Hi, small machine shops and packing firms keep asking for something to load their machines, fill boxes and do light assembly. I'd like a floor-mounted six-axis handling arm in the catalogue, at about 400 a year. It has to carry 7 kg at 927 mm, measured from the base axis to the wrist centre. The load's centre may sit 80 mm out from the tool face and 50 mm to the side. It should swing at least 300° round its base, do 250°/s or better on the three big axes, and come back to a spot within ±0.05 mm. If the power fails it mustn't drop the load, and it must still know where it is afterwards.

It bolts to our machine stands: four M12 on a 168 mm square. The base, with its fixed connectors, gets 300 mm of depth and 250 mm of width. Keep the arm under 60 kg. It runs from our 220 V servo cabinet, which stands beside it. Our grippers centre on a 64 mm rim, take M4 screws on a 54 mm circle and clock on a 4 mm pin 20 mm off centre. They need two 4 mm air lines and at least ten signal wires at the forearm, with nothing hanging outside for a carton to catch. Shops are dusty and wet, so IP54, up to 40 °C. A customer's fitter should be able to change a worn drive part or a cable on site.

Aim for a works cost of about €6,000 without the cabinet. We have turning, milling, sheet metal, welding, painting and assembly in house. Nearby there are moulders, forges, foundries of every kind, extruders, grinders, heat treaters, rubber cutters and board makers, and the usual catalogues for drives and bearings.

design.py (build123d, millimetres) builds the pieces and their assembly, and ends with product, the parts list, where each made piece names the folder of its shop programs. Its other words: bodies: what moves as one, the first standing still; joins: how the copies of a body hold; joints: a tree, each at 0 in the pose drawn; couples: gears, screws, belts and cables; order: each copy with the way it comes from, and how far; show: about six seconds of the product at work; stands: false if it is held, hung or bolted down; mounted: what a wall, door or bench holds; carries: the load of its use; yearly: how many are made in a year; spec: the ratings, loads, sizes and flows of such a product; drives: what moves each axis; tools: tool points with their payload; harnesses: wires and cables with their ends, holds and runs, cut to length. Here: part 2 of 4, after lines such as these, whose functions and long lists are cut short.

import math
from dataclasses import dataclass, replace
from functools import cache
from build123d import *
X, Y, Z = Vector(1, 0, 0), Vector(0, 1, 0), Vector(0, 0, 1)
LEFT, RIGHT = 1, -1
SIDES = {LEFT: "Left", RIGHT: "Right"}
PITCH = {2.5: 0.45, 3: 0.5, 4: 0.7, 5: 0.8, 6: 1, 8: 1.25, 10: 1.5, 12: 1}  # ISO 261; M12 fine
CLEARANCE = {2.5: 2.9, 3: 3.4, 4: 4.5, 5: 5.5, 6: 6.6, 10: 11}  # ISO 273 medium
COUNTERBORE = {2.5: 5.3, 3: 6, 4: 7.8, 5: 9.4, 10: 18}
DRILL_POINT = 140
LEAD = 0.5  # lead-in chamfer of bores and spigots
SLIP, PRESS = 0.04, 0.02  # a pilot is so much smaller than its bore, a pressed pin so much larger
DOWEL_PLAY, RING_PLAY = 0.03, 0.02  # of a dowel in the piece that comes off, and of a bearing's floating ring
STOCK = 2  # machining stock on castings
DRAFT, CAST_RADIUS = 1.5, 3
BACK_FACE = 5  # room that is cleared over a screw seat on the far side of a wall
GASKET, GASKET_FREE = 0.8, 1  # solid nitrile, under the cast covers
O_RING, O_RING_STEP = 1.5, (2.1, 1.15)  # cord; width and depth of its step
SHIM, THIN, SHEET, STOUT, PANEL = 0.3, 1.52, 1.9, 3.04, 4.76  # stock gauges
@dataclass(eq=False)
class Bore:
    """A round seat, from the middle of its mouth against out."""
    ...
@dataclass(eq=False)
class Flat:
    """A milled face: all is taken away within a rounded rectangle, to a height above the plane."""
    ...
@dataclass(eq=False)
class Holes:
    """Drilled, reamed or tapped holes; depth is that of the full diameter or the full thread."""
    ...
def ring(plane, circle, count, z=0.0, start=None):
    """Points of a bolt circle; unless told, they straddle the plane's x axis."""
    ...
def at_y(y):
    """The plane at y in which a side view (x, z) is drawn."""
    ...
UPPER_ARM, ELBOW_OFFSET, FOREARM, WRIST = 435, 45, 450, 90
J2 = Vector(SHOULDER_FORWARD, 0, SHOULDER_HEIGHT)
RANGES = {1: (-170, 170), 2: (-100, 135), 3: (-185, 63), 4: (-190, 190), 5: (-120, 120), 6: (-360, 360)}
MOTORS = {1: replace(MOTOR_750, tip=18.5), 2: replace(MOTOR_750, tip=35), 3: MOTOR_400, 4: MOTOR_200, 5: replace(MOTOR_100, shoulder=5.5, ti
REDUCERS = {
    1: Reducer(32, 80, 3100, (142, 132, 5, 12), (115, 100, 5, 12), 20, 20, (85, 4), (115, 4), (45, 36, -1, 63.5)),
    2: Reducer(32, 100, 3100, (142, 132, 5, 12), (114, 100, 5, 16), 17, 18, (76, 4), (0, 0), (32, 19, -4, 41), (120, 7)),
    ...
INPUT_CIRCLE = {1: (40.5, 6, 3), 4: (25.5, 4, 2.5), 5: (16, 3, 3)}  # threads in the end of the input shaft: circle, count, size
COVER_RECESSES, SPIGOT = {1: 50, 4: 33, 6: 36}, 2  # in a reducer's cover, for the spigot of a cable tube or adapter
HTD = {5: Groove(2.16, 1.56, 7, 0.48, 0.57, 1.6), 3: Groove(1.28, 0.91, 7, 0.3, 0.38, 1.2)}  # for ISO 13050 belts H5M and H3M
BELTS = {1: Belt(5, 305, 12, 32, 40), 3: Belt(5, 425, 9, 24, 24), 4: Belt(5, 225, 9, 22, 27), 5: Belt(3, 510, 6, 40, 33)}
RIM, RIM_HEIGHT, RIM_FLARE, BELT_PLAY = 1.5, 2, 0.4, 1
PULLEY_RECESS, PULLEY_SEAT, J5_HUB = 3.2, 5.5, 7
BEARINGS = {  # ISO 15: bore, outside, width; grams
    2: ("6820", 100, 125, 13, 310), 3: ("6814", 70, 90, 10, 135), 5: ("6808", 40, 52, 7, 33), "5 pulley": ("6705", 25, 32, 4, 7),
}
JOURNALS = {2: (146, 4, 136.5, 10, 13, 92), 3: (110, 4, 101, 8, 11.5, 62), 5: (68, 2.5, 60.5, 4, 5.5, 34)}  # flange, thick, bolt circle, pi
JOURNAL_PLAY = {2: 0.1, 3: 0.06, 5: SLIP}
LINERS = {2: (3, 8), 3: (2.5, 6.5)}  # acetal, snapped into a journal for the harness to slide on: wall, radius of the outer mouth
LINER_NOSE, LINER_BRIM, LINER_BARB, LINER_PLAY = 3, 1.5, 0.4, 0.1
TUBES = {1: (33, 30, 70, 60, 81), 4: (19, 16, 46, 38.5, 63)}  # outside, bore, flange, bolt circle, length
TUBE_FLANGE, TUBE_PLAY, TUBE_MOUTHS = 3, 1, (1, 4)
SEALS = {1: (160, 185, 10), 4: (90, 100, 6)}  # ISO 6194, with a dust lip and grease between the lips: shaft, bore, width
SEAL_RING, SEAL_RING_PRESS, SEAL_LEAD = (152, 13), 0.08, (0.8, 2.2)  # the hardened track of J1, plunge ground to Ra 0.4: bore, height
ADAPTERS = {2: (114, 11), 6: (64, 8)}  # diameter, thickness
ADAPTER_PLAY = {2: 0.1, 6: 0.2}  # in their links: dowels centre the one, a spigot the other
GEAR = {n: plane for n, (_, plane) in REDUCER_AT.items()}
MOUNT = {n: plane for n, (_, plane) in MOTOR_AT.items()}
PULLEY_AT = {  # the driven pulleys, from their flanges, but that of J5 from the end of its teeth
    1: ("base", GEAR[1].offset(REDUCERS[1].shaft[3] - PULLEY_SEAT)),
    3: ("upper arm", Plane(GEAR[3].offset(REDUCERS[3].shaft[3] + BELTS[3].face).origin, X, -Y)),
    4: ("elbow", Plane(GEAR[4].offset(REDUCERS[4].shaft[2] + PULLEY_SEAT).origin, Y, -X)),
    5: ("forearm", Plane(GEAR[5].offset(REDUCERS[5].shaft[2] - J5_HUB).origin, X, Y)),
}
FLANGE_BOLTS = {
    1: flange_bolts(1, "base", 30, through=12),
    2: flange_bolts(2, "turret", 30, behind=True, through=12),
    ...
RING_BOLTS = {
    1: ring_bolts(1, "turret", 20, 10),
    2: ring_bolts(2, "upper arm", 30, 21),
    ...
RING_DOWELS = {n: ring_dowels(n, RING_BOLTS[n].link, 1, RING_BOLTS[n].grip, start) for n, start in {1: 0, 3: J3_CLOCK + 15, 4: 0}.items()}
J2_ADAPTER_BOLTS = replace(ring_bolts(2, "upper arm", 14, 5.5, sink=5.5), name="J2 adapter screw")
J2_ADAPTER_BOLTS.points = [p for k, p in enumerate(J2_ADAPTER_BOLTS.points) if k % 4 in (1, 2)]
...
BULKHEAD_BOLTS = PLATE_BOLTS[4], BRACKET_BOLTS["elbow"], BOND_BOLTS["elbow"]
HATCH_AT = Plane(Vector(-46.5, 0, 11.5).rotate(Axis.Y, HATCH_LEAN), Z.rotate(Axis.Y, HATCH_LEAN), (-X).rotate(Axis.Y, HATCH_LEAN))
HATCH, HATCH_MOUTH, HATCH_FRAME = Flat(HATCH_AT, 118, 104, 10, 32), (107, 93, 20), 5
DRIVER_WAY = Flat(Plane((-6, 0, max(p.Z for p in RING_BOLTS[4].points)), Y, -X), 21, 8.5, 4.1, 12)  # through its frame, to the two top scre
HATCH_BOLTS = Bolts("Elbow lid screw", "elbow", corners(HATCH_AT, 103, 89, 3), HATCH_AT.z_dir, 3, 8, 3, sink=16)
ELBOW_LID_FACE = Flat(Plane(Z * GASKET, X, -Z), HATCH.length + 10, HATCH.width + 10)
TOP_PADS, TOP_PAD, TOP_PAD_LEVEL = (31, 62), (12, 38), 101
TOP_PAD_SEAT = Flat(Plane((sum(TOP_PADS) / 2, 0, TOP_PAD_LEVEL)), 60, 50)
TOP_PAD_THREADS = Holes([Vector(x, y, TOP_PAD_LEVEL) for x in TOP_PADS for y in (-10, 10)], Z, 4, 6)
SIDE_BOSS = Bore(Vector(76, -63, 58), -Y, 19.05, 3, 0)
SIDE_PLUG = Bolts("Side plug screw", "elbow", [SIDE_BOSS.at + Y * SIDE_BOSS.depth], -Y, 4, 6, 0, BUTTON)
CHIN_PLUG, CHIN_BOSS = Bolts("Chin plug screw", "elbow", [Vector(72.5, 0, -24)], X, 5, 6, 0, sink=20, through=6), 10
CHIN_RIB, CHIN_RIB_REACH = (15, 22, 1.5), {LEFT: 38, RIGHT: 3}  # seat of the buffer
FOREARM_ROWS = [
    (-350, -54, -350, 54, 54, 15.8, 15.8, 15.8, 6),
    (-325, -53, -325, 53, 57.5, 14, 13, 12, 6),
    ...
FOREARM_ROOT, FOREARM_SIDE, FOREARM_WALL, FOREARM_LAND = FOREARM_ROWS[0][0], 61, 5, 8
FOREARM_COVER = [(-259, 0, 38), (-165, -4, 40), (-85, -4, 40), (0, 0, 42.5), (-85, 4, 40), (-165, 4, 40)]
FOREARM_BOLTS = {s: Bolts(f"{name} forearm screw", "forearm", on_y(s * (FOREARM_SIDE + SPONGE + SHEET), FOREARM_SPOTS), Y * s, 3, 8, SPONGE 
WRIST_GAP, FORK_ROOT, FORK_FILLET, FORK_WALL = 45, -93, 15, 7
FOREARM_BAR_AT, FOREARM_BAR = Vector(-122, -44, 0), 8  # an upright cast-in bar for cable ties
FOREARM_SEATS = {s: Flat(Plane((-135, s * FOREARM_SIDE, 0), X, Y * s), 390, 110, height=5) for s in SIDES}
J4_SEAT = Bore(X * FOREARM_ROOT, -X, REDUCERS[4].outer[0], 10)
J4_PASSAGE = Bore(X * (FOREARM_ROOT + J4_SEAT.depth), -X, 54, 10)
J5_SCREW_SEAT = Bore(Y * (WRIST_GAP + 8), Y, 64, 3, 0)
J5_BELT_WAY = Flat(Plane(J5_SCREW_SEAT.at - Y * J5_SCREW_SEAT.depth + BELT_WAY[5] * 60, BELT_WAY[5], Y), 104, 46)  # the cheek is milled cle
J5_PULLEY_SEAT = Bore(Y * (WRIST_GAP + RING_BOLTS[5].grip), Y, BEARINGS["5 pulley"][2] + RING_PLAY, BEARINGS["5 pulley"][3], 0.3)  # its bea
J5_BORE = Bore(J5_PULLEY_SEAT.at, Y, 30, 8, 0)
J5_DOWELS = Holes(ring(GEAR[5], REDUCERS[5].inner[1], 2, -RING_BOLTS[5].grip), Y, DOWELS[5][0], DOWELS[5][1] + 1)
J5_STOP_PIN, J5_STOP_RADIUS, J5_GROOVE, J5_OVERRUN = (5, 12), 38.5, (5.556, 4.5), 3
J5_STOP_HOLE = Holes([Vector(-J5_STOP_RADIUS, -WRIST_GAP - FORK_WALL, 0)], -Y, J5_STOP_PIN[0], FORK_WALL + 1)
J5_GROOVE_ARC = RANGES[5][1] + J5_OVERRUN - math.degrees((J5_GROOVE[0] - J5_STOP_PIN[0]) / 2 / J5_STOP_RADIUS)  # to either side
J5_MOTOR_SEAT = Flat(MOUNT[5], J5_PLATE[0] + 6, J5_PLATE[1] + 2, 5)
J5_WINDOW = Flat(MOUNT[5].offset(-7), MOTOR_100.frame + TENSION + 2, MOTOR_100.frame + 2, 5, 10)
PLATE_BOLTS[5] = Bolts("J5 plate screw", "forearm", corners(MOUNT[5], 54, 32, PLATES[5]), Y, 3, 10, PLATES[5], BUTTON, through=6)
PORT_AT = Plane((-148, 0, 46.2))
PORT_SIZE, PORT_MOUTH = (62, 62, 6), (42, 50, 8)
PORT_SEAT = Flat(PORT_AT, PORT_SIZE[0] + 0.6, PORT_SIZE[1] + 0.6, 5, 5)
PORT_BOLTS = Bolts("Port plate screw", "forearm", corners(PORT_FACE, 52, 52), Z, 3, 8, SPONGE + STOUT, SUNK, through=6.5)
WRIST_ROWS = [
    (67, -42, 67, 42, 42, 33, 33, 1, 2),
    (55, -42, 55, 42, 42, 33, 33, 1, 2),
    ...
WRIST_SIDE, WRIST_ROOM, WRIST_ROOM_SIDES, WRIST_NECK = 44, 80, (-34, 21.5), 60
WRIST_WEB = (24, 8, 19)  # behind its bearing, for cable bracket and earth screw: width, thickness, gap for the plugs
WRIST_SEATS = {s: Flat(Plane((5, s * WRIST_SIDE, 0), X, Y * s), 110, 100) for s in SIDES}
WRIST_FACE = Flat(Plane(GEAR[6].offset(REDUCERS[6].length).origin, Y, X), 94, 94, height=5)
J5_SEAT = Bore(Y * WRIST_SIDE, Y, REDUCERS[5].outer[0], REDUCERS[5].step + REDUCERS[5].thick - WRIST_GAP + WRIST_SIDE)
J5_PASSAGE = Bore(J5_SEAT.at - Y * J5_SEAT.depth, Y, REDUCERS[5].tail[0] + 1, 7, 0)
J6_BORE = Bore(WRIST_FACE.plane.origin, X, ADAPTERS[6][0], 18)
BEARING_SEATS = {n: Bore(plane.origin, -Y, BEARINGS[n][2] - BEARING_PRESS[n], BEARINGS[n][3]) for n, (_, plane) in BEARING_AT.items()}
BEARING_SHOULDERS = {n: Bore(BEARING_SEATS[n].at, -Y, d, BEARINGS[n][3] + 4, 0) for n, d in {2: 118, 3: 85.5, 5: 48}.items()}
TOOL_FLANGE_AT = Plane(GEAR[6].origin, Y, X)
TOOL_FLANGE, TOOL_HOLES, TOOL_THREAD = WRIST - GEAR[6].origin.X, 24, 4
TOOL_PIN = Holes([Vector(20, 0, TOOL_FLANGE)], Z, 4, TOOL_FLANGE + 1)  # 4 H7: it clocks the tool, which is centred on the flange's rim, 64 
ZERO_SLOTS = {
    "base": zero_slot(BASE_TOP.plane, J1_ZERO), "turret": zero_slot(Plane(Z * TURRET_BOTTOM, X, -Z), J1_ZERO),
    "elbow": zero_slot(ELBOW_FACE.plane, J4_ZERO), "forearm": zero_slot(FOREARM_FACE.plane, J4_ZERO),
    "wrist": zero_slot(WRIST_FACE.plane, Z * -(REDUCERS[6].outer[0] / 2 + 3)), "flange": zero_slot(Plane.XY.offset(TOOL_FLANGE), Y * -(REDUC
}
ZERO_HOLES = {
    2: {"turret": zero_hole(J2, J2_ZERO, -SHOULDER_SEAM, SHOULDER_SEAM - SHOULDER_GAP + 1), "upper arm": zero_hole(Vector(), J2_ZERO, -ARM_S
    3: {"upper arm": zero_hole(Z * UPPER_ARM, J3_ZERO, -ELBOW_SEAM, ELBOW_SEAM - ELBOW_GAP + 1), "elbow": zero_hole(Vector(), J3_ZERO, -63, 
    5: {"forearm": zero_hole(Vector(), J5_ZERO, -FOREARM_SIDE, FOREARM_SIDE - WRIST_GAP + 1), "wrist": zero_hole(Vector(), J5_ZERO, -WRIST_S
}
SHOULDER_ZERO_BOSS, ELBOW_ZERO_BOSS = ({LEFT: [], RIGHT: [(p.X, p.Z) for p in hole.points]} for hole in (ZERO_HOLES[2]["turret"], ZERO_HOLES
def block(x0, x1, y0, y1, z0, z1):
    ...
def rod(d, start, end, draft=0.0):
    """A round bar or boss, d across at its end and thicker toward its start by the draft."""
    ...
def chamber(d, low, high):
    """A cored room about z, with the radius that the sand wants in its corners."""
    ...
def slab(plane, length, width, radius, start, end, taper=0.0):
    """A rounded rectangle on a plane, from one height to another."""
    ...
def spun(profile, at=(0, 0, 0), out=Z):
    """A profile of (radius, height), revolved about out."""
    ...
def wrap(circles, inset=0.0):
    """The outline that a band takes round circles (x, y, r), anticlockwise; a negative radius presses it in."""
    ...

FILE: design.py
def across(circles, inset, y0, y1):
    """A side view, wrapped round circles, drawn out from y0 to y1."""
    return Solid.extrude(Face(at_y(y0) * wrap(circles, inset)), Y * (y1 - y0))


def section(x0, z0, x1, z1, half, crown0, crown1, bulge, corner):
    """Four arcs with blended corners, from (x0, z0) to (x1, z1) and half to either side."""
    low, high = Vector(x0, 0, z0), Vector(x1, 0, z1)
    way = (high - low).normalized()
    a, b, wide = low + way * crown0, high - way * crown1, Y * (half - bulge)
    arcs = []
    for start, end, out, rise in ((a - wide, a + wide, -way, crown0), (a + wide, b + wide, Y, bulge), (b + wide, b - wide, way, crown1), (b - wide, a - wide, -Y, bulge)):
        chord = (end - start) / 2
        sweep = 2 * math.atan(rise / chord.length)
        radius, along = chord.length / math.sin(sweep), chord.normalized()
        turns = [(sweep - corner / radius) * k / 3 for k in range(-3, 4)]
        points = [start + chord + (along * math.sin(t) + out * (math.cos(t) - math.cos(sweep))) * radius for t in turns]
        arcs.append((points, [along * math.cos(t) - out * math.sin(t) for t in (turns[0], turns[-1])], radius * turns[4]))
    edges = []
    for (points, ways, step), (after, next_ways, _) in zip(arcs, arcs[1:] + arcs[:1]):
        edges.append(Edge.make_spline(points, [w * step for w in ways], parameters=list(range(7)), scale=False))
        edges.append(Edge.make_bezier(points[-1], points[-1] + ways[1] * corner * 0.6, after[0] - next_ways[0] * corner * 0.6, after[0]))
    return Wire(edges)


def even(rows, count):
    """Rows at even steps, on curves that pass through the given ones and never overshoot them."""
    steps = [max(math.dist(a[:2], b[:2]), math.dist(a[2:4], b[2:4])) for a, b in zip(rows, rows[1:])]
    rates = [[(v - u) / h for u, v in zip(a, b)] for a, b, h in zip(rows, rows[1:], steps)]
    slopes = [rates[0], *([2 * p * q / (p + q) if p * q > 0 else 0 for p, q in zip(a, b)] for a, b in zip(rates, rates[1:])), rates[-1]]
    out = []
    for i in range(count):
        s, k = i * sum(steps) / (count - 1), 0
        while k < len(steps) - 1 and s > steps[k]:
            s, k = s - steps[k], k + 1
        t, h = s / steps[k], steps[k]
        weights = (1 + 2 * t) * (1 - t) ** 2, t * t * (3 - 2 * t), t * (1 - t) ** 2 * h, t * t * (t - 1) * h
        out.append([sum(w * v for w, v in zip(weights, values)) for values in zip(rows[k], rows[k + 1], slopes[k], slopes[k + 1])])
    return out


def within(rows, wall):
    """The rows of the room inside a wall."""
    out = []
    for k, (x0, z0, x1, z1, half, crown0, crown1, bulge, corner) in enumerate(rows):
        before, after = rows[max(k - 1, 0)], rows[min(k + 1, len(rows) - 1)]
        way, less = Vector(x1 - x0, z1 - z0).normalized(), 1 - wall / half
        low, high = (way * wall / way.cross((Vector(*after[i : i + 2]) - Vector(*before[i : i + 2])).normalized()).length for i in (0, 2))
        out.append((x0 + low.X, z0 + low.Y, x1 - high.X, z1 - high.Y, half - wall, crown0 * less, crown1 * less, bulge * less, max(corner - wall, 3)))
    return out


def hull(rows, barrel=False):
    """A smooth body through rows; a barrel about y may close its last section."""
    body = Solid.make_loft([section(*row) for row in even(rows, 2 * len(rows))])
    if not barrel:
        return body
    x0, z0, x1, z1 = rows[-1][:4]
    middle, way = Vector(x0 + x1, 0, z0 + z1) / 2, Vector(x1 - x0, 0, z1 - z0)
    onward = middle - Vector(rows[0][0] + rows[0][2], 0, rows[0][1] + rows[0][3]) / 2
    half = Face(section(*rows[-1])).split(Plane(middle, z_dir=way))
    return body.fuse(Solid.revolve(half, 180, Axis(middle, way.cross(onward))), glue=True, tol=1e-4).solid()


def cut(*tools):
    add(list(tools), mode=Mode.SUBTRACT, clean=False)


def mill(*flats):
    cut(*(slab(flat.plane, flat.length, flat.width, flat.radius, 0, flat.height) for flat in flats))


def bore(*seats):
    tools = []
    for seat in seats:
        r, c = seat.d / 2, seat.lead
        mouth = [(r, -c), (r + 2 * c, c), (0, c)] if c else [(r, 0), (0, 0)]
        tools.append(spun([(0, -seat.depth), (r, -seat.depth), *mouth], seat.at, seat.out))
    cut(*tools)


def drill(*sets):
    cut(*(rod(holes.d, p + holes.out * 0.1, p - holes.out * holes.depth) for holes in sets for p in holes.points))


def ream(*sets, over=0.0):
    drill(*(replace(holes, d=holes.d + over) for holes in sets))


def tap(*sets):
    """Threads at their major diameter, each with the rest of its drilled hole."""
    tools = []
    for holes in (getattr(s, "threads", s) for s in sets):
        r, (core, deep) = holes.d / 2, holes.core
        point = core / 2 / math.tan(math.radians(DRILL_POINT / 2))
        profile = [(0, 0.1), (r, 0.1), (r, -holes.depth), (core / 2, -holes.depth), (core / 2, -deep), (0, -deep - point)]
        tools += [spun(profile, p, holes.out) for p in holes.points]
    cut(*tools)


def clear(*sets):
    """Clearance holes, and counterbores where the heads are sunk."""
    for bolts in sets:
        if bolts.sink:
            cut(*(rod(COUNTERBORE[bolts.d], p, p + bolts.out * (bolts.sink + 0.1)) for p in bolts.points))
        if bolts.grip:
            drill(Holes(bolts.points, bolts.out, CLEARANCE[bolts.d], bolts.grip + 0.1))


def local(bolts, plane):
    """Screws in the coordinates of a piece that stands on a plane."""
    return replace(bolts, points=[plane.to_local_coords(p) for p in bolts.points], out=plane.to_local_coords(plane.origin + bolts.out))


def spots(bolts, plane):
    return [(p.X, p.Y) for p in local(bolts, plane).points]


def drafted_plan(length, width, corner):
    """A rounded rectangle whose sides along y fall away from the parting."""
    a, b = length / 2 - corner, width / 2 - corner
    return Face(wrap([(s * x, s * y, corner) for s in SIDES for x, y in ((a, -b), (a + b * math.tan(math.radians(1.2)), 0), (a, b))]))


def ridged(plane, d, low):
    """Stock on a round face that lies along the pull: a disc whose top falls from y = 0 by the draft."""
    rise = d / 2 * math.tan(math.radians(DRAFT))
    with BuildPart() as stock:
        with BuildSketch(Plane(plane.origin, Y, Y.cross(plane.z_dir))):
            Polygon((-d, low), (d, low), (d, STOCK + 1 - 2 * rise), (0, STOCK + 1), (-d, STOCK + 1 - 2 * rise), align=None)
        extrude(amount=d, both=True)
        add(rod(d, plane.origin, plane.offset(2 * STOCK).origin), mode=Mode.INTERSECT)
    return stock.solid()


# ---------------------------------------------------------------- base


@cache
def base_skin():
    r = COLUMN / 2
    fall = r * math.tan(math.radians(1))
    with BuildPart() as box:
        with BuildSketch(Plane.XZ):
            with Locations((BOX_BACK - STOCK - 1, BOX_BOTTOM)):
                Rectangle(-BOX_BACK, BOX_TOP - BOX_BOTTOM, align=Align.MIN)
        extrude(amount=BOX_WIDTH / 2, both=True, taper=1)
        fillet([e for e in box.edges() if abs(e.center().Y) > BOX_WIDTH / 2 - 1 and abs((e % 0).X) > 0.9], BOX_EDGE)
        add(rod(COLUMN, Z * -COLUMN_WALL, Z * COLUMN_TOP))
        fillet(box.edges(Select.NEW), BOX_BLEND)
        split(bisect_by=Plane.XY.offset(1))
    plan = drafted_plan(FOOT, FOOT, FOOT_CORNER)
    with BuildPart() as skin:
        with BuildSketch(Plane.XZ):  # foot
            with Locations((0, FOOT_THICK + fall)):
                Rectangle(2 * FOOT, FOOT_THICK + STOCK + 2 * fall, align=(Align.CENTER, Align.MAX))
        extrude(amount=FOOT / 2 + 1, both=True, taper=1)
        extrude(plan, amount=2 * COLUMN_TOP, both=True, mode=Mode.INTERSECT)
        fillet([e for e in skin.edges() if e.center().Z > FOOT_THICK - 1 and e.center().length > r], FOOT_EDGE)
        with BuildSketch(Plane.XZ):  # column, blended into the foot
            with BuildLine():
                Polyline((r, FOOT_THICK + FOOT_BLEND + 1), (r, COLUMN_TOP), (0, COLUMN_TOP), (0, 1), (r + FOOT_BLEND, 1), (r + FOOT_BLEND, FOOT_THICK - 0.5))
                TangentArc((r, FOOT_THICK + FOOT_BLEND + 1), (r + FOOT_BLEND, FOOT_THICK - 0.5), tangent=(0, -1))
            make_face()
        revolve(axis=Axis.Z)
        extrude(plan, amount=2 * COLUMN_TOP, both=True, mode=Mode.INTERSECT)
        add(box.part)
        add(ridged(BASE_TOP.plane, COLUMN, -10))
        add(rod(BUFFER_SEAT.d - 1, BUFFER_SEAT.at - Z * 13, BUFFER_SEAT.at - Z))
    return skin.solid()


@cache
def base_room():
    inside, under = COLUMN - 2 * COLUMN_WALL, DECK - DECK_THICK
    with BuildPart() as room:
        add(slab(PANEL_AT, *BOX_MOUTH, BOX_BACK / 2 - 10, 30))
        cut(rod(COLUMN, Z * (under - CAST_RADIUS - 0.2), Z * COLUMN_TOP))
        add(chamber(inside, BASE_FLOOR, under))
        add(chamber(inside, DECK + STOCK, COLUMN_TOP + 30))
        add(rod(J1_BORE.d - 2 * STOCK, Z * (DECK - J1_BORE.depth + STOCK), Z * COLUMN_TOP))
        add(rod(DECK_HOLE, Z * (under - 1), Z * COLUMN_TOP))
        add(rod(BOTTOM_MOUTH, Z * -30, Z * 2 * BASE_FLOOR))
        cut(*(rod(BASE_BOSS, (p.X, p.Y, under + 3), (p.X, p.Y, BOSS_LEVEL - STOCK), DRAFT) for bolts in DECK_BOLTS for p in bolts.points))
        cut(slab(Plane(J1_POST_HOLE.points[0] + X * 3), 30, 24, 8, 1 - J1_POST_HOLE.depth, 0))
    return room.solid()


def make_base():
    with BuildPart() as base:
        add(base_skin())
        cut(base_room())
        mill(BASE_SOLE, BASE_TOP, BASE_BACK)
        mill(ZERO_SLOTS["base"])
        bore(J1_SEAL_SEAT, J1_SEAT, J1_BORE, BOTTOM_SEAT, BUFFER_SEAT)
        bore(*boss_faces(*DECK_BOLTS))
        drill(FOOT_HOLES, FOOT_DOWELS)
        drill(FOOT_SPOTS)
        ream(J1_POST_HOLE, over=-PRESS)
        clear(*EARTH_BOLTS.values())
        tap(FLANGE_BOLTS[1], *DECK_BOLTS, BOTTOM_BOLTS, PANEL_BOLTS, *EARTH_BOLTS.values())
    return base.part


def boss_faces(*sets):
    """The spot faces of cast bosses."""
    return [Bore(p + bolts.out * (STOCK + 1), bolts.out, BASE_BOSS + 2, STOCK + 1, 0) for bolts in sets for p in bolts.threads.points]


# ---------------------------------------------------------------- turret


@cache
def shoulder_form(wall=0):
    """Turret and shoulder covers as one body."""
    return hull(within(TURRET_ROWS, wall) if wall else TURRET_ROWS, barrel=True)


def stop_lug():
    (width, nose, root), (x, y, r) = LUG, LUG_BLEND
    front, back, low = STOP_RADIUS + width / 2 + 1, COLUMN / 2 + 3, LUG_LEVEL - STOCK
    with BuildPart() as lug:
        with BuildSketch():
            add(Face(wrap([(STOP_RADIUS, 0, width / 2), (x, y, -r), (x - 2 * r, y, r / 2), (x - 2 * r, -y, r / 2), (x, -y, -r)])))
        extrude(amount=SADDLE_TOP)
        with BuildSketch(Plane.XZ):
            Polygon((back - 8, TURRET_BOTTOM + 1), (back, TURRET_BOTTOM + 1), (back, low), (front, low), (front, LUG_LEVEL + nose), (back - 8, LUG_LEVEL + root), align=None)
        extrude(amount=2 * width, both=True, mode=Mode.INTERSECT)
        fillet(lug.faces().sort_by(Axis.Z)[-1].edges().sort_by(Axis.X)[1:], LUG_EDGE)
    return lug.solid()


@cache
def turret_skin():
    with BuildPart() as skin:
        add(shoulder_form())
        cut(saddle().fuse(saddle_relief()))
        fillet(skin.edges(Select.NEW), SADDLE_EDGE)
        cut(*(slab(seat.plane, seat.length, seat.width - 2 * STOCK, seat.radius, STOCK, seat.height, -2 * DRAFT) for seat in SHOULDER_SEATS.values()))
        add([slab(seat.plane, LIFT_PAD[0] + 2, LIFT_PAD[1] + 2, LIFT_PAD[1], -14, STOCK, 3) for seat in LIFT_SEATS.values()], clean=False)
        add(stop_lug(), clean=False)
        add(rod(TURRET_SKIRT.d + 2 * STOCK, TURRET_SKIRT.at, Z * (TURRET_BOTTOM + 1)), clean=False)
    return skin.solid()


def saddle(grow=0):
    """The gap between the turret's cheeks."""
    radius, centre = SADDLE_RADIUS - grow, SADDLE_TOP - SADDLE_RADIUS
    with BuildPart() as gap:
        with BuildSketch(Plane(Z * centre, Y, X.rotate(Axis.Y, -50))) as profile:
            with Locations((0, radius)):
                Rectangle(2 * (SHOULDER_GAP + grow), 240, align=(Align.CENTER, Align.MIN))
            fillet(profile.vertices().group_by(Axis.Y)[0], SADDLE_FILLET + grow)
        revolve(axis=Axis(Z * centre, Y), revolution_arc=100)
    return gap.solid()


def saddle_relief(grow=0):
    """The room of the upper arm's front, when it lies forward with its buffer pressed in."""
    flank = (at_y(0) * wrap(ARM_OUTLINE)).edges().filter_by(GeomType.LINE).sort_by(Axis.X)[-1]
    low, high = (Vector(v) for v in flank.vertices().sort_by(Axis.Z))
    place = Plane(Pos(J2) * Rot(Y=RANGES[2][1] + STOP_OVERRUN + J2_STROKE) * Plane(low, Y, high - low).location * Pos(Y=20))
    return slab(place, 2 * (ARM_HUB + grow), 40 + 2 * grow, ARM_EDGE + 4 + grow, 70, 190)


@cache
def turret_fork():
    """Inside the cheeks: the notches in which the J2 stops land, and the hollows that clear the arm's hubs."""
    with BuildPart() as fork:
        for (x, z), end, way in zip(STOP_SPOTS, RANGES[2], (-1, 1)):
            angle = math.degrees(math.atan2(z, x)) - end - way * STOP_OVERRUN
            with BuildSketch(at_y(10 - SHOULDER_GAP)):
                with BuildLine(mode=Mode.PRIVATE):
                    track = CenterArc((J2.X, J2.Z), math.hypot(x, z), angle, way * 40)
                SlotArc(track, STOP_BOSS + 5)
                with Locations((J2_BUFFER_AT[way].origin.X, J2_BUFFER_AT[way].origin.Z)):
                    RectangleRounded(J2_BUFFER[0] + 5, 2 * J2_BUFFER[2], 2, angle)
            extrude(amount=STOP_NOTCH - SHOULDER_GAP + 10)
        add(rod(150, JOURNAL_BORES[2].at + Y * JOURNAL_BOLTS[2].through, J2_BORE.at - Y * FLANGE_BOLTS[2].through))
    return fork.part


@cache
def turret_room():
    out, ledge = SHOULDER_SEAM + 30, LID_LEVEL - LID_LEDGE
    sill = min(z - r for _, z, r in CHEEK_ROOM)
    journal = JOURNAL_AT[2][1].origin
    with BuildPart() as room:
        add(chamber(TURRET_ROOM, TURRET_FLOOR, SADDLE_TOP))
        add(block(-CABLE_WAY / 2, CABLE_WAY / 2, journal.Y, -journal.Y, sill + 0.5, SADDLE_TOP + 19))
        cut(saddle(TURRET_WALL))
        cut(saddle_relief(TURRET_WALL - 1))
        cut(rod(LID_SEAT.d + 8, Z * ledge, Z * (SADDLE_TOP + 9)))
        add(rod(LID_MOUTH, Z * (ledge - 1), Z * (SADDLE_TOP + 10)))
        cut(*(rod(10, (p.X, p.Y, ledge), (p.X, p.Y, SADDLE_TOP + 11)) for p in LID_BOLTS.points))
        add(across(CHEEK_ROOM, 0, journal.Y + 1, -out))
        cut(rod(JOURNAL_SEATS[2].d + 4, journal + Y * 2, journal - Y * STOCK), tie_pad("turret"))
        cut(*(rod(BASE_BOSS, p + Y * 2, p - Y * STOCK) for p in BOND_BOLTS["turret"].threads.points))
        cut(*(rod(34, pad.origin, pad.origin - Y * (J2_BUFFER[1] / 2 + 4.5)) for pad in J2_BUFFER_AT.values()))
        add(rod(JOURNAL_BORES[2].d - 2 * STOCK, J2 - Y * (SHOULDER_GAP - 10), J2 - Y * SHOULDER_SEAM))
        add(rod(TURRET_PILOT.d - 2 * STOCK, TURRET_SKIRT.at, Z * (TURRET_FLOOR + 1)))
        add(rod(TURRET_RECESS.d - 2 * STOCK, TURRET_SKIRT.at - Z * 30, GEAR[1].origin - Z * STOCK))
        add(across(CHEEK_ROOM, 0, SHOULDER_GAP + 9, out))
        cut(rod(J2_SEAT.d + 14, J2 + Y * SHOULDER_GAP, J2_SEAT.at))
        add(rod(J2_SEAT.d - 2 * STOCK, J2_BORE.at + Y * STOCK, J2_SEAT.at + Y))
        add(rod(J2_BORE.d - 2 * STOCK, J2 + Y * SHOULDER_GAP, J2 + Y * (SHOULDER_SEAM + 5)))
    return room.part


def tie_pad(link):
    return slab(TIE_PLATE_AT[link], 13, TIE_PLATE.pitch + 12, 5, -6, STOCK)


def make_turret():
    with BuildPart() as turret:
        add(turret_skin())
        cut(turret_fork())
        cut(turret_room())
        mill(*SHOULDER_SEATS.values(), *LIFT_SEATS.values(), TIE_SEATS["turret"], LUG_SEAT, ZERO_SLOTS["turret"])
        bore(TURRET_RECESS, TURRET_PILOT, TURRET_SCREW_SEAT, LID_SEAT, J2_SEAT, J2_BORE, JOURNAL_SEATS[2], JOURNAL_BORES[2], *boss_faces(BOND_BOLTS["turret"]))
        r = TURRET_SKIRT.d / 2
        cut(spun([(r - 2, 1), (r, -1), (r, -TURRET_SKIRT.depth), (r + 5, -TURRET_SKIRT.depth), (r + 5, 1)], TURRET_SKIRT.at, -Z))
        clear(RING_BOLTS[1])
        ream(ZERO_HOLES[2]["turret"])
        ream(RING_DOWELS[1], over=-PRESS)
        tap(FLANGE_BOLTS[2], JOURNAL_BOLTS[2], TIE_BOLTS["turret"], BOND_BOLTS["turret"], LID_BOLTS, J1_STOP_BOLT, *SHOULDER_BOLTS.values(), *LIFT_THREADS.values())
    return turret.part


@cache
def turret_lid_skin():
    """It lies flush in the saddle, and is cast with stock round its rim."""
    with BuildPart() as skin:
        add(rod(LID_RIM.d + 2 * STOCK, LID_FACE.plane.offset(STOCK).origin, LID_SEAT.at, DRAFT))
        add(rod(2 * SADDLE_RADIUS, *(Vector(0, s * SHOULDER_GAP, SADDLE_TOP - SADDLE_RADIUS) for s in SIDES)), mode=Mode.INTERSECT)
    return skin.solid()


@cache
def turret_lid_room():
    with BuildPart() as room:
        add(rod(LID_MOUTH - 4, Z * (LID_LEVEL - STOCK), LID_SEAT.at, DRAFT))
        add(Pos(Z=-LID_WALL) * turret_lid_skin(), mode=Mode.INTERSECT)
        cut(*(rod(COVER_BOSS, (p.X, p.Y, SADDLE_TOP), (p.X, p.Y, LID_LEVEL - 3), 2 * DRAFT) for p in LID_BOLTS.points))
    return room.solid()

def make_turret_lid():
    with BuildPart() as lid:
        add(turret_lid_skin())
        cut(turret_lid_room())
        mill(LID_FACE)
        clear(LID_BOLTS)
        add(rod(LID_RIM.d, Z * LID_LEVEL, LID_SEAT.at), mode=Mode.INTERSECT)
    return lid.part


def cover_pad(plane):
    return slab(plane, COVER_PAD[0] + 2, COVER_PAD[1] + 2, COVER_PAD[1], -6, STOCK, 6)


def pad_seat(plane):
    return Flat(plane, 50, 26)


def pad_threads(plane):
    return Holes(ring(plane, COVER_PAD_PITCH, 2, 0, 0), Y, 4, 4)


def above_sill(side, rise, under):
    """All that lies outside a shoulder's seam, from a height over its sill."""
    start, far, sill = side * (SHOULDER_SEAM + GASKET - under), side * 140, SHOULDER_SILL + rise
    outline = [(start, sill), (far, sill + abs(far - start) * math.tan(math.radians(2 * DRAFT))), (far, 500), (start, 500)]
    return Solid.extrude(Face(Wire.make_polygon([(-150, y, z) for y, z in outline])), X * 300)


@cache
def shoulder_cover_skin(side):
    with BuildPart() as skin:
        add(shoulder_form())
        add(above_sill(side, 0.5, STOCK), mode=Mode.INTERSECT, clean=False)
        if side == LEFT:
            add(cover_pad(SHOULDER_PAD_AT), clean=False)
    return skin.solid()


def cover_notches(side):
    bolts, (length, width) = SHOULDER_BOLTS[side], COVER_NOTCH
    ways = {k: X.rotate(Axis.Y, -angle) for k, angle in SHOULDER_NOTCHES.items()}
    return [Flat(Plane(bolts.points[k] + way * (length - width + 1) / 2, way, bolts.out), length, width, width / 2 - 0.1, bolts.sink) for k, way in ways.items()]


@cache
def shoulder_cover_room(side, boss=COVER_BOSS):
    spots = [spot for k, spot in enumerate(SHOULDER_SPOTS) if k not in SHOULDER_NOTCHES] + SHOULDER_ZERO_BOSS[side]
    with BuildPart() as room:
        add(shoulder_form(SHOULDER_WALL))
        add(above_sill(side, 10, STOCK + 1), mode=Mode.INTERSECT, clean=False)
        cut(*(rod(boss, (x, side * 140, z), (x, side * (SHOULDER_SEAM - 3), z), DRAFT) for x, z in spots))
        cut(*(slab(notch.plane, notch.length - notch.width + boss + 1, boss, boss / 2, -7, 40, -DRAFT) for notch in cover_notches(side)))
    return room.solid()


def cover_face(seat):
    """The face with which a cover lies on its gasket."""
    return replace(seat, plane=Plane(seat.plane.offset(GASKET).origin, X, -seat.plane.z_dir), width=seat.width + 10, height=STOCK + 1)


def make_shoulder_cover(side):
    with BuildPart() as cover:
        add(shoulder_cover_skin(side))
        cut(shoulder_cover_room(side))
        mill(cover_face(SHOULDER_SEATS[side]))
        clear(SHOULDER_BOLTS[side])
        mill(*cover_notches(side))
        if side == LEFT:
            mill(pad_seat(SHOULDER_PAD_AT))
            tap(pad_threads(SHOULDER_PAD_AT))
    return cover.part


# ---------------------------------------------------------------- upper arm


def crowned(circles, inset, half):
    """A side view drawn out to both sides, and falling away from the middle by the crown."""
    fall = ARM_CROWN * (half / ELBOW_SEAM) ** 2
    return Solid.make_loft([at_y(y) * wrap(circles, inset + less) for y, less in ((-half, fall), (0, 0), (half, fall))])


def flank(side, wall=0):
    """What is taken off one side of the arm, below the pod that carries the elbow cover."""
    x, z, r = POD
    root, top = (r + POD_FLARE - wall, side * (ARM_SIDE - wall)), side * (ELBOW_SEAM + 10)
    with BuildPart() as relief:
        with BuildSketch(Plane((x, 0, z + 2))) as profile:
            Polygon(root, (400, root[1]), (400, top), (r - 2 - wall, top), (r - 1.5 - wall, side * (ELBOW_SEAM - 3 - wall)), align=None)
            fillet(profile.vertices().sort_by_distance(root)[0], ARM_EDGE + 2)
        revolve(axis=Axis((x, 0, z + 2), Y), revolution_arc=180)
    return relief.solid()


@cache
def arm_skin():
    with BuildPart() as skin:
        add(crowned(ARM_OUTLINE, 0, ELBOW_SEAM + STOCK))
        cut(flank(LEFT), flank(RIGHT))
        rims = skin.edges(Select.NEW).filter_by(lambda e: abs(e.center().Y) < ELBOW_SEAM + 1)
        fillet(rims, ARM_EDGE)
        add([rod(2 * (BARREL[2] - ARM_EDGE - 4), Y * s * (ARM_SIDE - 2), Y * s * (ARM_HUB + STOCK), 10) for s in SIDES], clean=False)
        add([rod(STOP_BOSS, p + Y * 8, p - Y * STOCK, DRAFT) for p in STOP_BOLTS.points], clean=False)
    return skin.solid()


def crotch_outline():
    (x, z, r), reach, corner = CROTCH, 140, 24
    front, back = (Vector(x, z) + Vector(way * reach, r + corner).rotate(Axis.Z, -way * slope) for way, slope in CROTCH_SLOPES.items())
    return [(back.X, back.Y, corner), (x, z, -r), (front.X, front.Y, corner), (front.X, UPPER_ARM + reach, corner), (back.X, UPPER_ARM + reach, corner)]


def crotch():
    """The gap between the arm's cheeks."""
    with BuildPart() as gap:
        add(across(crotch_outline(), 0, -ELBOW_GAP, ELBOW_GAP))
        fillet(gap.edges().filter_by(Plane.XZ), CROTCH_FILLET)
        cut(slab(J3_BUFFER_AT, J3_BUFFER[0] + 4, J3_BUFFER[1] + 4, CAST_RADIUS, J3_BUFFER[2], 20))  # seat of the rear buffer
    return gap.solid()


def scoop():
    x, z, r, hollow, half = SCOOP
    with BuildPart() as dish:
        with BuildSketch(Plane((x, 0, z), (-X).rotate(Axis.Y, -30), Z.rotate(Axis.Y, -30))):
            with BuildLine():
                ThreePointArc((r - hollow, -half), (r, 0), (r - hollow, half))
                Polyline((r - hollow, half), (r - 40, half), (r - 40, -half), (r - hollow, -half))
            make_face()
        revolve(axis=Axis((x, 0, z), Y), revolution_arc=58)
    return dish.solid()


def cored(window, height):
    """The core of a window that is milled to size."""
    return slab(window.plane, window.length - 2 * STOCK, window.width - 2 * STOCK, window.radius, -2, height)


@cache
def arm_room():
    out, floor, head = ELBOW_SEAM + 30, ELBOW_GAP + ARM_WALL, Z * UPPER_ARM
    pod = Vector(POD[0], 0, POD[1])
    with BuildPart() as room:
        add(across(ARM_OUTLINE, ARM_WALL + 1, -floor - 6, floor + 6))
        cut(flank(LEFT, ARM_WALL), flank(RIGHT, ARM_WALL))
        cut(across(crotch_outline(), -ARM_WALL, -out, out))
        add([across(POD_OUTLINE, POD_RIM, s * floor, s * out) for s in SIDES])
        # seats of the J3 reducer and journal, and the shelf of the J3 motor
        cut(*(rod(2 * HEAD[2] - 14, head + Y * s * (floor - 1), top) for s, top in ((LEFT, J3_SEAT.at), (RIGHT, JOURNAL_AT[3][1].offset(STOCK).origin))))
        add(rod(J3_SEAT.d - 2 * STOCK, J3_BORE.at + Y * STOCK, J3_SEAT.at + Y))
        cut(rod(2 * POD[2] - 12, *(pod + Y * MOUNT[3].offset(h).origin.Y for h in (-PLATE_BOLTS[3].through, STOCK))), tie_pad("upper arm"))
        add(cored(J3_WINDOW, 17))
        add([rod(seat.d - 2 * STOCK, head + seat.out * (ELBOW_GAP - 10), head + seat.out * ELBOW_SEAM) for seat in (J3_BORE, JOURNAL_BORES[3])])
        # hubs of J2, bosses of stop and earth screws, and the tie bars
        cut(rod(138, Y * ARM_SIDE, J2_SCREW_SEAT.at + Y * (BACK_FACE - STOCK)), rod(140, Y * -ARM_SIDE, Y * (BEARING_SHOULDERS[2].depth - ARM_HUB - 1)))
        cut(*(rod(22, p, p + Y * STOP_BOLTS.through) for p in STOP_BOLTS.points))
        cut(*(rod(BASE_BOSS, p + Y * 6, p - Y * STOCK) for p in BOND_BOLTS["upper arm"].threads.points))
        cut(*(rod(ARM_BAR, (-100, y, z), (100, y, z)) for y, z in ARM_BARS))
        add(cored(J2_WINDOW, 20))
        add(rod(J2_ADAPTER_SEAT.d - 2 * STOCK, MOUNT[2].offset(STOCK).origin, Y * (ARM_HUB + 30)))
        add(rod(BEARING_SHOULDERS[2].d - 2 * STOCK, Vector(), Y * -(ARM_HUB + 30)))
    return room.solid()


def make_upper_arm():
    with BuildPart() as arm:
        add(arm_skin())
        cut(crotch())
        cut(scoop())
        cut(arm_room())
        mill(*ARM_HUBS.values(), *ELBOW_SEATS.values(), J2_WINDOW, J3_WINDOW, TIE_SEATS["upper arm"])
        bore(J2_ADAPTER_SEAT, J2_SCREW_SEAT, BEARING_SHOULDERS[2], BEARING_SEATS[2])
        bore(J3_SEAT, J3_BORE, J3_MOTOR_SEAT, JOURNAL_SEATS[3], JOURNAL_BORES[3])
        bore(*J3_FORK_FACES.values(), *boss_faces(BOND_BOLTS["upper arm"]))
        clear(RING_BOLTS[2], STOP_BOLTS)
        ream(J2_DOWELS, over=DOWEL_PLAY)
        ream(ZERO_HOLES[2]["upper arm"], ZERO_HOLES[3]["upper arm"])
        tap(FLANGE_BOLTS[3], JOURNAL_BOLTS[3], PLATE_BOLTS[3], TIE_BOLTS["upper arm"], BOND_BOLTS["upper arm"], STOP_BOLTS, *ELBOW_BOLTS.values())
    return arm.part


def pod_cap(side, wall, start):
    inset, top = ARM_CROWN + wall, ELBOW_OUTSIDE - wall
    slope = math.tan(math.radians(2 * DRAFT))
    with BuildPart() as cap:
        add(Solid.make_loft([at_y(side * y) * wrap(POD_OUTLINE, inset + (y - ELBOW_SEAM) * slope) for y in (start, top)], ruled=True))
        fillet(cap.faces().sort_by(Axis((0, 0, 0), Y * side))[-1].edges(), ELBOW_COVER_EDGE - wall)
    return cap.solid()


@cache
def elbow_cover_skin(side):
    with BuildPart() as skin:
        add(pod_cap(side, 0, ELBOW_SEAM + GASKET - STOCK))
        if side == LEFT:
            add(cover_pad(ELBOW_PAD_AT), clean=False)
    return skin.solid()


@cache
def elbow_cover_room(side):
    with BuildPart() as room:
        add(pod_cap(side, ELBOW_COVER_WALL, ELBOW_SEAM - STOCK))
        cut(*(rod(COVER_BOSS, (x, side * ELBOW_OUTSIDE, z), (x, side * (ELBOW_SEAM - 3), z), 2 * DRAFT) for x, z in ELBOW_SPOTS + ELBOW_ZERO_BOSS[side]))
    return room.solid()


def make_elbow_cover(side):
    with BuildPart() as cover:
        add(elbow_cover_skin(side))
        cut(elbow_cover_room(side))
        mill(cover_face(ELBOW_SEATS[side]))
        clear(ELBOW_BOLTS[side])
        if side == LEFT:
            bore(*PULLEY_RELIEFS)
            mill(pad_seat(ELBOW_PAD_AT))
            tap(pad_threads(ELBOW_PAD_AT))
    return cover.part


# ---------------------------------------------------------------- elbow housing


@cache
def elbow_form(wall=0):
    """Housing and rear lid as one body."""
    if not wall:
        return hull(ELBOW_ROWS)
    *rows, last = within(ELBOW_ROWS, wall)
    return hull([*rows, (last[0] + wall, last[1] - 1.5 * wall, last[2] + wall, last[3] + 2 * wall, *last[4:])])


@cache
def elbow_skin():
    with BuildPart() as skin:
        add(elbow_form())
        add([rod(ELBOW_HUB, Y * s * 45, hub.plane.offset(STOCK).origin, DRAFT) for s, hub in ELBOW_HUBS.items()], clean=False)
        add([Solid.extrude(Pos(x, 0, TOP_PAD_LEVEL + STOCK) * drafted_plan(*TOP_PAD, 4), Z * -8) for x in TOP_PADS], clean=False)
        add(rod(14, SIDE_BOSS.at + Y * 12, SIDE_BOSS.at + Y, 2 * DRAFT), clean=False)
        foot = CHIN_BUFFER_AT.from_local_coords((0, -CHIN_BUFFER_SIDE, CHIN_BUFFER[2] + CHIN_RIB[1] / 2))
        add([slab(Plane((foot.X, 0, foot.Z), CHIN_BUFFER_AT.x_dir, Y * s), *CHIN_RIB, 0, reach, DRAFT) for s, reach in CHIN_RIB_REACH.items()], clean=False)
    return skin.solid()


@cache
def elbow_room():
    axis = Z * ELBOW_OFFSET
    bosses = [p for bolts in BULKHEAD_BOLTS for p in bolts.threads.points]
    with BuildPart() as room:
        add(elbow_form(ELBOW_WALL))
        cut(block(ELBOW_BULKHEAD, 120, -80, 80, -80, 120))
        cut(slab(HATCH_AT, 300, 200, 1, -HATCH_FRAME, 80))
        cut(rod(98, Y * 70, J3_SCREW_SEAT.at + Y * (BACK_FACE - STOCK)), rod(102, Y * -70, BEARING_SEATS[3].at + Y * (BEARING_SHOULDERS[3].depth - 1)))
        cut(*(rod(10, (ELBOW_BULKHEAD + 1, p.Y, p.Z), p - X * STOCK, DRAFT) for p in bosses))
        cut(*(rod(10, p, p - Z * 11) for p in TOP_PAD_THREADS.points))
        cut(*(rod(CHIN_BOSS, p, p - X * CHIN_PLUG.through) for p in CHIN_PLUG.points), *(rod(12, p, p + Y * 11) for p in ZERO_HOLES[3]["elbow"].points))
        add(slab(HATCH_AT, *HATCH_MOUTH, -HATCH_FRAME - 1, 10), clean=False)
        add(slab(HATCH_AT, HATCH.length - 2 * STOCK, HATCH.width - 2 * STOCK, HATCH.radius, STOCK, 55), clean=False)
        add(rod(J3_PILOT.d - 2 * STOCK, Y * 40, Y * 95), clean=False)
        add(rod(BEARING_SHOULDERS[3].d - 2 * STOCK, Y * -40, Y * -95), clean=False)
        add(rod(J4_PILOT.d - 2 * STOCK, axis + X * 60, axis + X * 90), clean=False)
        add(rod(J4_RECESS.d - 2 * STOCK, GEAR[4].origin + X * STOCK, axis + X * (ELBOW_FRONT + 30)), clean=False)
    return room.solid()


def make_elbow_housing():
    with BuildPart() as housing:
        add(elbow_skin())
        cut(elbow_room())
        mill(*ELBOW_HUBS.values(), HATCH, TOP_PAD_SEAT, ZERO_SLOTS["elbow"])
        mill(DRIVER_WAY)
        bore(J3_RECESS, J3_PILOT, J3_SCREW_SEAT, BEARING_SHOULDERS[3], BEARING_SEATS[3], J4_RECESS, J4_SEAL_SEAT, J4_PILOT, J4_SCREW_SEAT, SIDE_BOSS)
        bore(*boss_faces(*BULKHEAD_BOLTS))
        clear(RING_BOLTS[3], RING_BOLTS[4], CHIN_PLUG)
        ream(ZERO_HOLES[3]["elbow"])
        ream(RING_DOWELS[3], RING_DOWELS[4], over=-PRESS)
        tap(*BULKHEAD_BOLTS, HATCH_BOLTS, TOP_PAD_THREADS, SIDE_PLUG, CHIN_PLUG)
    return housing.part


@cache
def elbow_lid_skin():
    """It stands on the hatch's seat, z = 0."""
    with BuildPart() as skin:
        add(HATCH_AT.location.inverse() * elbow_form())
        add(slab(Plane.XY, HATCH.length - 1, HATCH.width - 1, HATCH.radius, GASKET - STOCK, 60, DRAFT), mode=Mode.INTERSECT, clean=False)
    return skin.solid()


@cache
def elbow_lid_room():
    with BuildPart() as room:
        add(HATCH_AT.location.inverse() * elbow_form(ELBOW_WALL - 1))
        add(slab(Plane.XY, *HATCH_MOUTH, -STOCK, 60, DRAFT), mode=Mode.INTERSECT, clean=False)
    return room.solid()


def make_elbow_lid():
    with BuildPart() as lid:
        add(elbow_lid_skin())
        cut(elbow_lid_room())
        mill(ELBOW_LID_FACE)
        clear(local(HATCH_BOLTS, HATCH_AT))
    return lid.part


# ---------------------------------------------------------------- forearm and wrist


@cache
def forearm_skin():
    return hull(FOREARM_ROWS, barrel=True)


def wrist_gap(grow=0):
    return slab(Plane((FORK_ROOT + 100, 0, 0)), 200 + 2 * grow, 2 * (WRIST_GAP + grow), FORK_FILLET + grow, -80, 80)


@cache
def forearm_fork():
    """The gap, less the stock on which the J5 reducer's ring is seated."""
    with BuildPart() as fork:
        add(wrist_gap())
        cut(rod(REDUCERS[5].inner[0] + 4, Y * (WRIST_GAP + 1), Y * (WRIST_GAP - STOCK)))
    return fork.solid()


@cache
def forearm_room():
    out, floor, frame = FOREARM_SIDE + 25, WRIST_GAP + FORK_WALL, FOREARM_SIDE - 10
    with BuildPart() as room:
        add(hull(within(FOREARM_ROWS[:-1], FOREARM_WALL)))
        add(block(J4_PASSAGE.at.X + FLANGE_BOLTS[4].through, FORK_ROOT - FOREARM_WALL, -frame, frame, -60, 60), mode=Mode.INTERSECT, clean=False)
        cut(slab(PORT_AT, PORT_SIZE[0] + 8, PORT_SIZE[1] + 8, 8, -PORT_BOLTS.through, 10))
        for side in SIDES:
            window = across(FOREARM_COVER, FOREARM_LAND, side * (frame - 3), side * out)
            add(window - block(FORK_ROOT - FOREARM_WALL, 60, 0, side * (floor - 0.5), -60, 60), clean=False)
        cut(slab(MOUNT[5], J5_MOTOR_SEAT.length + 4, 160, 1, -PLATE_BOLTS[5].through, STOCK))
        cut(rod(FOREARM_BAR, FOREARM_BAR_AT - Z * 60, FOREARM_BAR_AT + Z * 60))
        cut(*(slab(Plane(p + X * 4, X, -Y), BASE_BOSS + 8, BASE_BOSS, 6, -13, STOCK) for p in BOND_BOLTS["forearm"].threads.points))
        add(cored(J5_WINDOW, 10), clean=False)
        add(slab(PORT_AT, *PORT_MOUTH, -10, 28), clean=False)
        add([rod(seat.d - 2 * STOCK, seat.out * (WRIST_GAP - 10), seat.out * FOREARM_SIDE) for seat in (J5_BORE, JOURNAL_BORES[5])], clean=False)
        add(rod(J4_PASSAGE.d - 2 * STOCK, J4_SEAT.at, J4_SEAT.at + X * 30), clean=False)
        add(rod(J4_SEAT.d - 2 * STOCK, J4_SEAT.at - X * 30, J4_PASSAGE.at - X * STOCK), clean=False)
    return room.solid()


def make_forearm():
    with BuildPart() as forearm:
        add(forearm_skin())
        mill(*FOREARM_SEATS.values())
        cut(wrist_gap())
        cut(forearm_room())
        mill(PORT_SEAT, J5_MOTOR_SEAT, J5_WINDOW, J5_BELT_WAY, ZERO_SLOTS["forearm"])
        bore(J4_SEAT, J4_PASSAGE, J5_SCREW_SEAT, J5_BORE, J5_PULLEY_SEAT, JOURNAL_SEATS[5], JOURNAL_BORES[5], *boss_faces(BOND_BOLTS["forearm"]))
        clear(RING_BOLTS[5])
        ream(ZERO_HOLES[5]["forearm"])
        ream(J5_DOWELS, J5_STOP_HOLE, over=-PRESS)
        tap(FLANGE_BOLTS[4], JOURNAL_BOLTS[5], PLATE_BOLTS[5], PORT_BOLTS, BOND_BOLTS["forearm"], *FOREARM_BOLTS.values())
    return forearm.part


@cache
def wrist_skin():
    return hull(WRIST_ROWS, barrel=True)


@cache
def wrist_room():
    right, left = WRIST_ROOM_SIDES
    with BuildPart() as room:
        add(rod(WRIST_NECK, Vector(), X * (WRIST + 5)))
        cut(block(-1, J5_SEAT.d / 2 + 5, left, WRIST_SIDE, -40, 40))
        add(rod(WRIST_ROOM, Y * right, Y * left))
        add(rod(J5_PASSAGE.d - 2 * STOCK, Vector(), Y * WRIST_SIDE))
        add(rod(J5_SEAT.d - 2 * STOCK, Y * (WRIST_SIDE - J5_SEAT.depth + STOCK), Y * (WRIST_SIDE + 25)))
        add(rod(BEARING_SHOULDERS[5].d - 2 * STOCK, Vector(), Y * -(WRIST_SIDE + 25)))
        (width, thick, gap), face = WRIST_WEB, BRACKET_AT["wrist"].origin.Y
        cut(*(block(-width / 2, width / 2, face - STOCK, face + thick, s * gap / 2, s * WRIST_SIDE) for s in SIDES))
    return room.solid()


def make_wrist_housing():
    with BuildPart() as wrist:
        add(wrist_skin())
        mill(*WRIST_SEATS.values(), WRIST_FACE)
        cut(wrist_room())
        bore(J5_SEAT, J5_PASSAGE, J6_BORE, BEARING_SHOULDERS[5], BEARING_SEATS[5])
        with BuildSketch(at_y(-WRIST_SIDE)):  # groove of the stop pin
            with BuildLine(mode=Mode.PRIVATE):
                track = CenterArc((0, 0), J5_STOP_RADIUS, 180 - J5_GROOVE_ARC, 2 * J5_GROOVE_ARC)
            SlotArc(track, J5_GROOVE[0])
        extrude(amount=J5_GROOVE[1], both=True, mode=Mode.SUBTRACT, clean=False)
        mill(ZERO_SLOTS["wrist"])
        ream(ZERO_HOLES[5]["wrist"])
        tap(FLANGE_BOLTS[5], FLANGE_BOLTS[6], BRACKET_BOLTS["wrist"], BOND_BOLTS["wrist"])
    return wrist.part




def turn(profile):
    """Revolves a profile of (radius, z) about z."""
    with BuildSketch(Plane.XZ) as half:
        Polygon(*profile, align=None)
    revolve(half.sketch.faces(), Axis.Z)


def keyway(motor):
    """Width, and reach from the axis: DIN 6885."""
    return motor.key, round(motor.shaft / 2 + 0.47 * motor.key, 1)


def cut_keyway(motor, start, end):
    width, reach = keyway(motor)
    cut(block(0, reach, -width / 2, width / 2, start, end))


def groove_flank(belt, teeth):
    """Of the groove on +x: the centres of its root and of the tip on its +y side, and the flank's normal, into the tooth."""
    form, r = HTD[belt.pitch], belt.radius(teeth)
    root, along, normal = X * (r - form.depth + form.root), X.rotate(Axis.Z, form.flare), Y.rotate(Axis.Z, form.flare)
    foot = root + normal * (form.root + form.tip)
    return root, foot + along * (math.sqrt((r - form.tip) ** 2 - foot.dot(normal) ** 2) - foot.dot(along)), normal


def cut_teeth(belt, teeth, start):
    form, (root, tip, normal) = HTD[belt.pitch], groove_flank(belt, teeth)
    low, high, land = root + normal * form.root, tip - normal * form.tip, tip + tip.normalized() * form.tip
    with BuildSketch(Plane.XY.offset(start)) as grooves:
        with BuildLine(mode=Mode.PRIVATE) as groove:
            Line(low, high)
            TangentArc(high, land, tangent=high - low)
            Polyline(land, land + X, X * (land.X + 1))
            mirror(about=Plane.XZ)
            ThreePointArc(low, root - X * form.root, (low.X, -low.Y))
        with PolarLocations(0, teeth):
            add(Face(groove.wire()))
    extrude(grooves.sketch, amount=belt.face - RIM, dir=Z, mode=Mode.SUBTRACT)


def keyed_pulley_profile(n):
    belt, motor = BELTS[n], MOTORS[n]
    r, hole, seat = belt.radius(belt.driver), motor.shaft / 2, WASHER_SEAT[n] - motor.shoulder
    recess = [(motor.washer / 2 + 0.5, belt.face), (motor.washer / 2 + 0.5, seat)] if seat < belt.face else []
    return [(hole + LEAD, 0), (r + RIM_HEIGHT, 0), (r + RIM_HEIGHT, RIM - RIM_FLARE), (r, RIM), (r, belt.face), *recess, (hole, seat), (hole, LEAD)]


def make_keyed_pulley(n):
    with BuildPart() as pulley:
        turn(keyed_pulley_profile(n))
        cut_teeth(BELTS[n], BELTS[n].driver, RIM)
        cut_keyway(MOTORS[n], 0, BELTS[n].face)
    return pulley.part

def bolted_pulley_profile(n):
    belt, (shaft, hollow, _, _) = BELTS[n], REDUCERS[n].shaft
    r, top, recess = belt.radius(belt.driven), belt.face, INPUT_CIRCLE[n][0] / 2 + 3.3
    rim, floor = r + RIM_HEIGHT, top - PULLEY_RECESS
    if n not in TUBES:  # its hub runs in a bearing in the forearm's cheek, and a pilot centres the input shaft on it
        pilot, end = (hollow - SLIP) / 2, -J5_HUB - PULLEY_SEAT
        seat, shoulder = (BEARINGS["5 pulley"][1] + PRESS / 2) / 2, J5_PULLEY_SEAT.at.Y - PULLEY_AT[n][1].origin.Y
        hub = [(0, end), (pilot - LEAD, end), (pilot, end + LEAD), (pilot, -J5_HUB), (seat - LEAD, -J5_HUB), (seat, LEAD - J5_HUB), (seat, shoulder), (seat + 1.2, shoulder), (seat + 1.2, 0)]
        return [*hub, (r, 0), (r, top - RIM), (rim, top - RIM + RIM_FLARE), (rim, top), (recess, top), (recess, floor), (0, floor)]
    hole, seat = TUBES[n][0] / 2 + TUBE_PLAY, shaft / 2
    return [(seat + LEAD, 0), (rim, 0), (rim, RIM - RIM_FLARE), (r, RIM), (r, top), (recess, top), (recess, floor), (hole, floor), (hole, PULLEY_SEAT), (seat, PULLEY_SEAT), (seat, LEAD)]


def make_bolted_pulley(n):
    with BuildPart() as pulley:
        turn(bolted_pulley_profile(n))
        cut_teeth(BELTS[n], BELTS[n].driven, RIM if n in TUBES else 0)
        clear(local(PULLEY_BOLTS[n], PULLEY_AT[n][1]))
    return pulley.part


def journal_passage(n):
    """Its radius, the flare of its outer mouth, and the levels of its two ends."""
    (_, thick, _, _, reach, hollow), width = JOURNALS[n], BEARINGS[n][3]
    return hollow / 2, round(width / 2), -reach - width, thick


def journal_profile(n):
    """It slides into its bearing, whose outer ring is the pressed one."""
    (flange, _, _, pilot_length, reach, _), (_, inner, _, width, _) = JOURNALS[n], BEARINGS[n]
    hole, flare, end, thick = journal_passage(n)
    pilot, seat = (JOURNAL_BORES[n].d - JOURNAL_PLAY[n]) / 2, (inner - RING_PLAY) / 2
    shoulder, edge = seat + width / 5, [(hole, end)] if n in LINERS else [(hole, end + 1), (hole + 1, end)]
    outside = [(seat - LEAD, end), (seat, end + LEAD), (seat, -reach), (shoulder, -reach), (shoulder, -pilot_length), (pilot - LEAD, -pilot_length), (pilot, LEAD - pilot_length)]
    return [*edge, *outside, (pilot, SHIM), (flange / 2, SHIM), (flange / 2, thick), (hole + flare, thick), (hole, thick - flare)]


def jacking_threads(n):
    """Two of a journal's screws, turned into these, draw it out."""
    bolts = local(JOURNAL_BOLTS[n], JOURNAL_AT[n][1])
    return Holes([p.rotate(Axis.Z, 30) for p in bolts.points[::3]], Z, bolts.d, bolts.grip - SHIM + 2 * PITCH[bolts.d])


def make_journal(n):
    with BuildPart() as journal:
        turn(journal_profile(n))
        clear(local(JOURNAL_BOLTS[n], JOURNAL_AT[n][1]))
        tap(jacking_threads(n))
    return journal.part


def round_mouths(body, radii):
    """Rounds both ends of a cable passage, the lower one first."""
    for end, radius in zip((0, -1), radii):
        fillet(body.faces().filter_by(Plane.XY).sort_by(Axis.Z)[end].inner_wires().edges(), radius)


def liner_profile(n):
    """A nose that leads up to the barb, and a cone that lies in the journal's flare."""
    r, flare, end, thick = journal_passage(n)
    hole, barb, nose, top = r - LINERS[n][0], r + LINER_BARB, end - LINER_NOSE, thick + LINER_BRIM
    return [(hole, nose), (r - LEAD, nose), (barb, end - 1), (barb, thick - flare + LINER_BARB), (r + flare, thick), (r + flare, top), (hole, top)]


def liner_waist(n):
    """Between barb and cone: diameter, from z, to z."""
    r, flare, end, thick = journal_passage(n)
    return 2 * (r - LINER_PLAY), end - LINER_PLAY, thick - flare + LINER_BARB


def liner_mouths(n):
    wall, outer = LINERS[n]
    return wall - 2 * LEAD, outer


def make_journal_liner(n):
    d, low, high = liner_waist(n)
    with BuildPart() as liner:
        turn(liner_profile(n))
        round_mouths(liner, liner_mouths(n))
        cut(spun([(d / 2, low), (d, low), (d, high), (d / 2, high)]))
    return liner.part


def seal_ring_profile(stock=0.0):
    """From the turret's shoulder, with stock for grinding on bore and track."""
    (bore_d, height), (step, ramp) = SEAL_RING, SEAL_LEAD
    r, hole = SEALS[1][0] / 2, bore_d / 2
    track = [(r + stock, 0), (r + stock, height - ramp * (1 + stock / step)), (r - step, height)]
    return [(hole + LEAD, 0), *track, (hole - stock, height), (hole - stock, LEAD + stock)]


def make_seal_ring():
    with BuildPart() as sleeve:
        turn(seal_ring_profile())
    return sleeve.part


def adapter_profile(n):
    (d, thick), hole, (wide, deep) = ADAPTERS[n], MOTORS[n].pilot / 2, O_RING_STEP
    r, (nose, high) = (d - ADAPTER_PLAY[n]) / 2, REDUCERS[n].nose
    if n == 2:  # centred on the reducer's nose, with the O-ring round that
        top = [(r, thick), (nose / 2 + wide, thick), (nose / 2 + wide, thick - deep), (nose / 2, thick - deep), (nose / 2, thick - high - 0.5), (hole, thick - high - 0.5)]
    else:  # centred by a spigot in the reducer's back, with the O-ring against the wrist's bore
        spigot, end = (COVER_RECESSES[n] - SLIP / 2) / 2, thick + SPIGOT
        top = [(r, thick - deep), (d / 2 - wide, thick - deep), (d / 2 - wide, thick), (spigot, thick), (spigot, end - LEAD), (spigot - LEAD, end), (hole, end)]
    return [(hole + LEAD, 0), (r - LEAD, 0), (r, LEAD), *top, (hole, LEAD)]


def adapter_holes(n):
    """Its clearance holes, seen from the reducer."""
    thick = ADAPTERS[n][1]
    through = RING_BOLTS[2] if n == 2 else J6_ADAPTER_BOLTS
    plain = replace(through, points=[Vector(x, y, thick) for x, y in spots(through, MOUNT[n])], out=Z, grip=thick)
    return [plain, local(J2_ADAPTER_BOLTS, MOUNT[n])] if n == 2 else [plain]


def adapter_dowels():
    return replace(local(J2_DOWELS, MOUNT[2]), out=-Z, depth=ADAPTERS[2][1] + 1)


def motor_threads(n):
    motor, thick = MOTORS[n], MOTOR_BOLTS[n].through
    return Holes(ring(Plane.XY, motor.circle, 4, thick), Z, motor.screw, thick + 2 * PITCH[motor.screw])


def make_motor_adapter(n):
    with BuildPart() as adapter:
        turn(adapter_profile(n))
        clear(*adapter_holes(n))
        if n == 2:
            ream(adapter_dowels(), over=-PRESS)
        tap(motor_threads(n))
    return adapter.part


def tube_profile(n):
    outside, hollow, flange, _, length = TUBES[n]
    r, hole, spigot = outside / 2, hollow / 2, (COVER_RECESSES[n] - SLIP) / 2
    under = [(r, -SPIGOT), (spigot - LEAD, -SPIGOT), (spigot, LEAD - SPIGOT), (spigot, 0), (flange / 2, 0)]
    return [(hole, -length), (r, -length), *under, (flange / 2, TUBE_FLANGE), (hole, TUBE_FLANGE)]


def make_cable_tube(n):
    with BuildPart() as tube:
        turn(tube_profile(n))
        round_mouths(tube, TUBE_MOUTHS)
        clear(local(TUBE_BOLTS[n], TUBE_AT[n][1]))
    return tube.part


def tool_flange_profile():
    r, (nose, high) = REDUCERS[6].inner[0] / 2, REDUCERS[6].nose
    return [(nose / 2 + LEAD, 0), (r, 0), (r, TOOL_FLANGE - 1), (r - 1, TOOL_FLANGE), (0, TOOL_FLANGE), (0, high + 0.5), (nose / 2, high + 0.5), (nose / 2, LEAD)]


def tool_threads():
    """Every third place of the tool face's circle takes one of the flange's own screws."""
    _, circle, _, count = REDUCERS[6].inner
    places = ring(Plane.XY, circle, TOOL_HOLES, TOOL_FLANGE, 180 / count)
    return Holes([p for k, p in enumerate(places) if k % (TOOL_HOLES // count)], Z, TOOL_THREAD, TOOL_FLANGE + 2)


def make_tool_flange():
    with BuildPart() as flange:
        turn(tool_flange_profile())
        clear(local(RING_BOLTS[6], TOOL_FLANGE_AT))
        tap(tool_threads())
        ream(TOOL_PIN)
        mill(ZERO_SLOTS["flange"])
    return flange.part
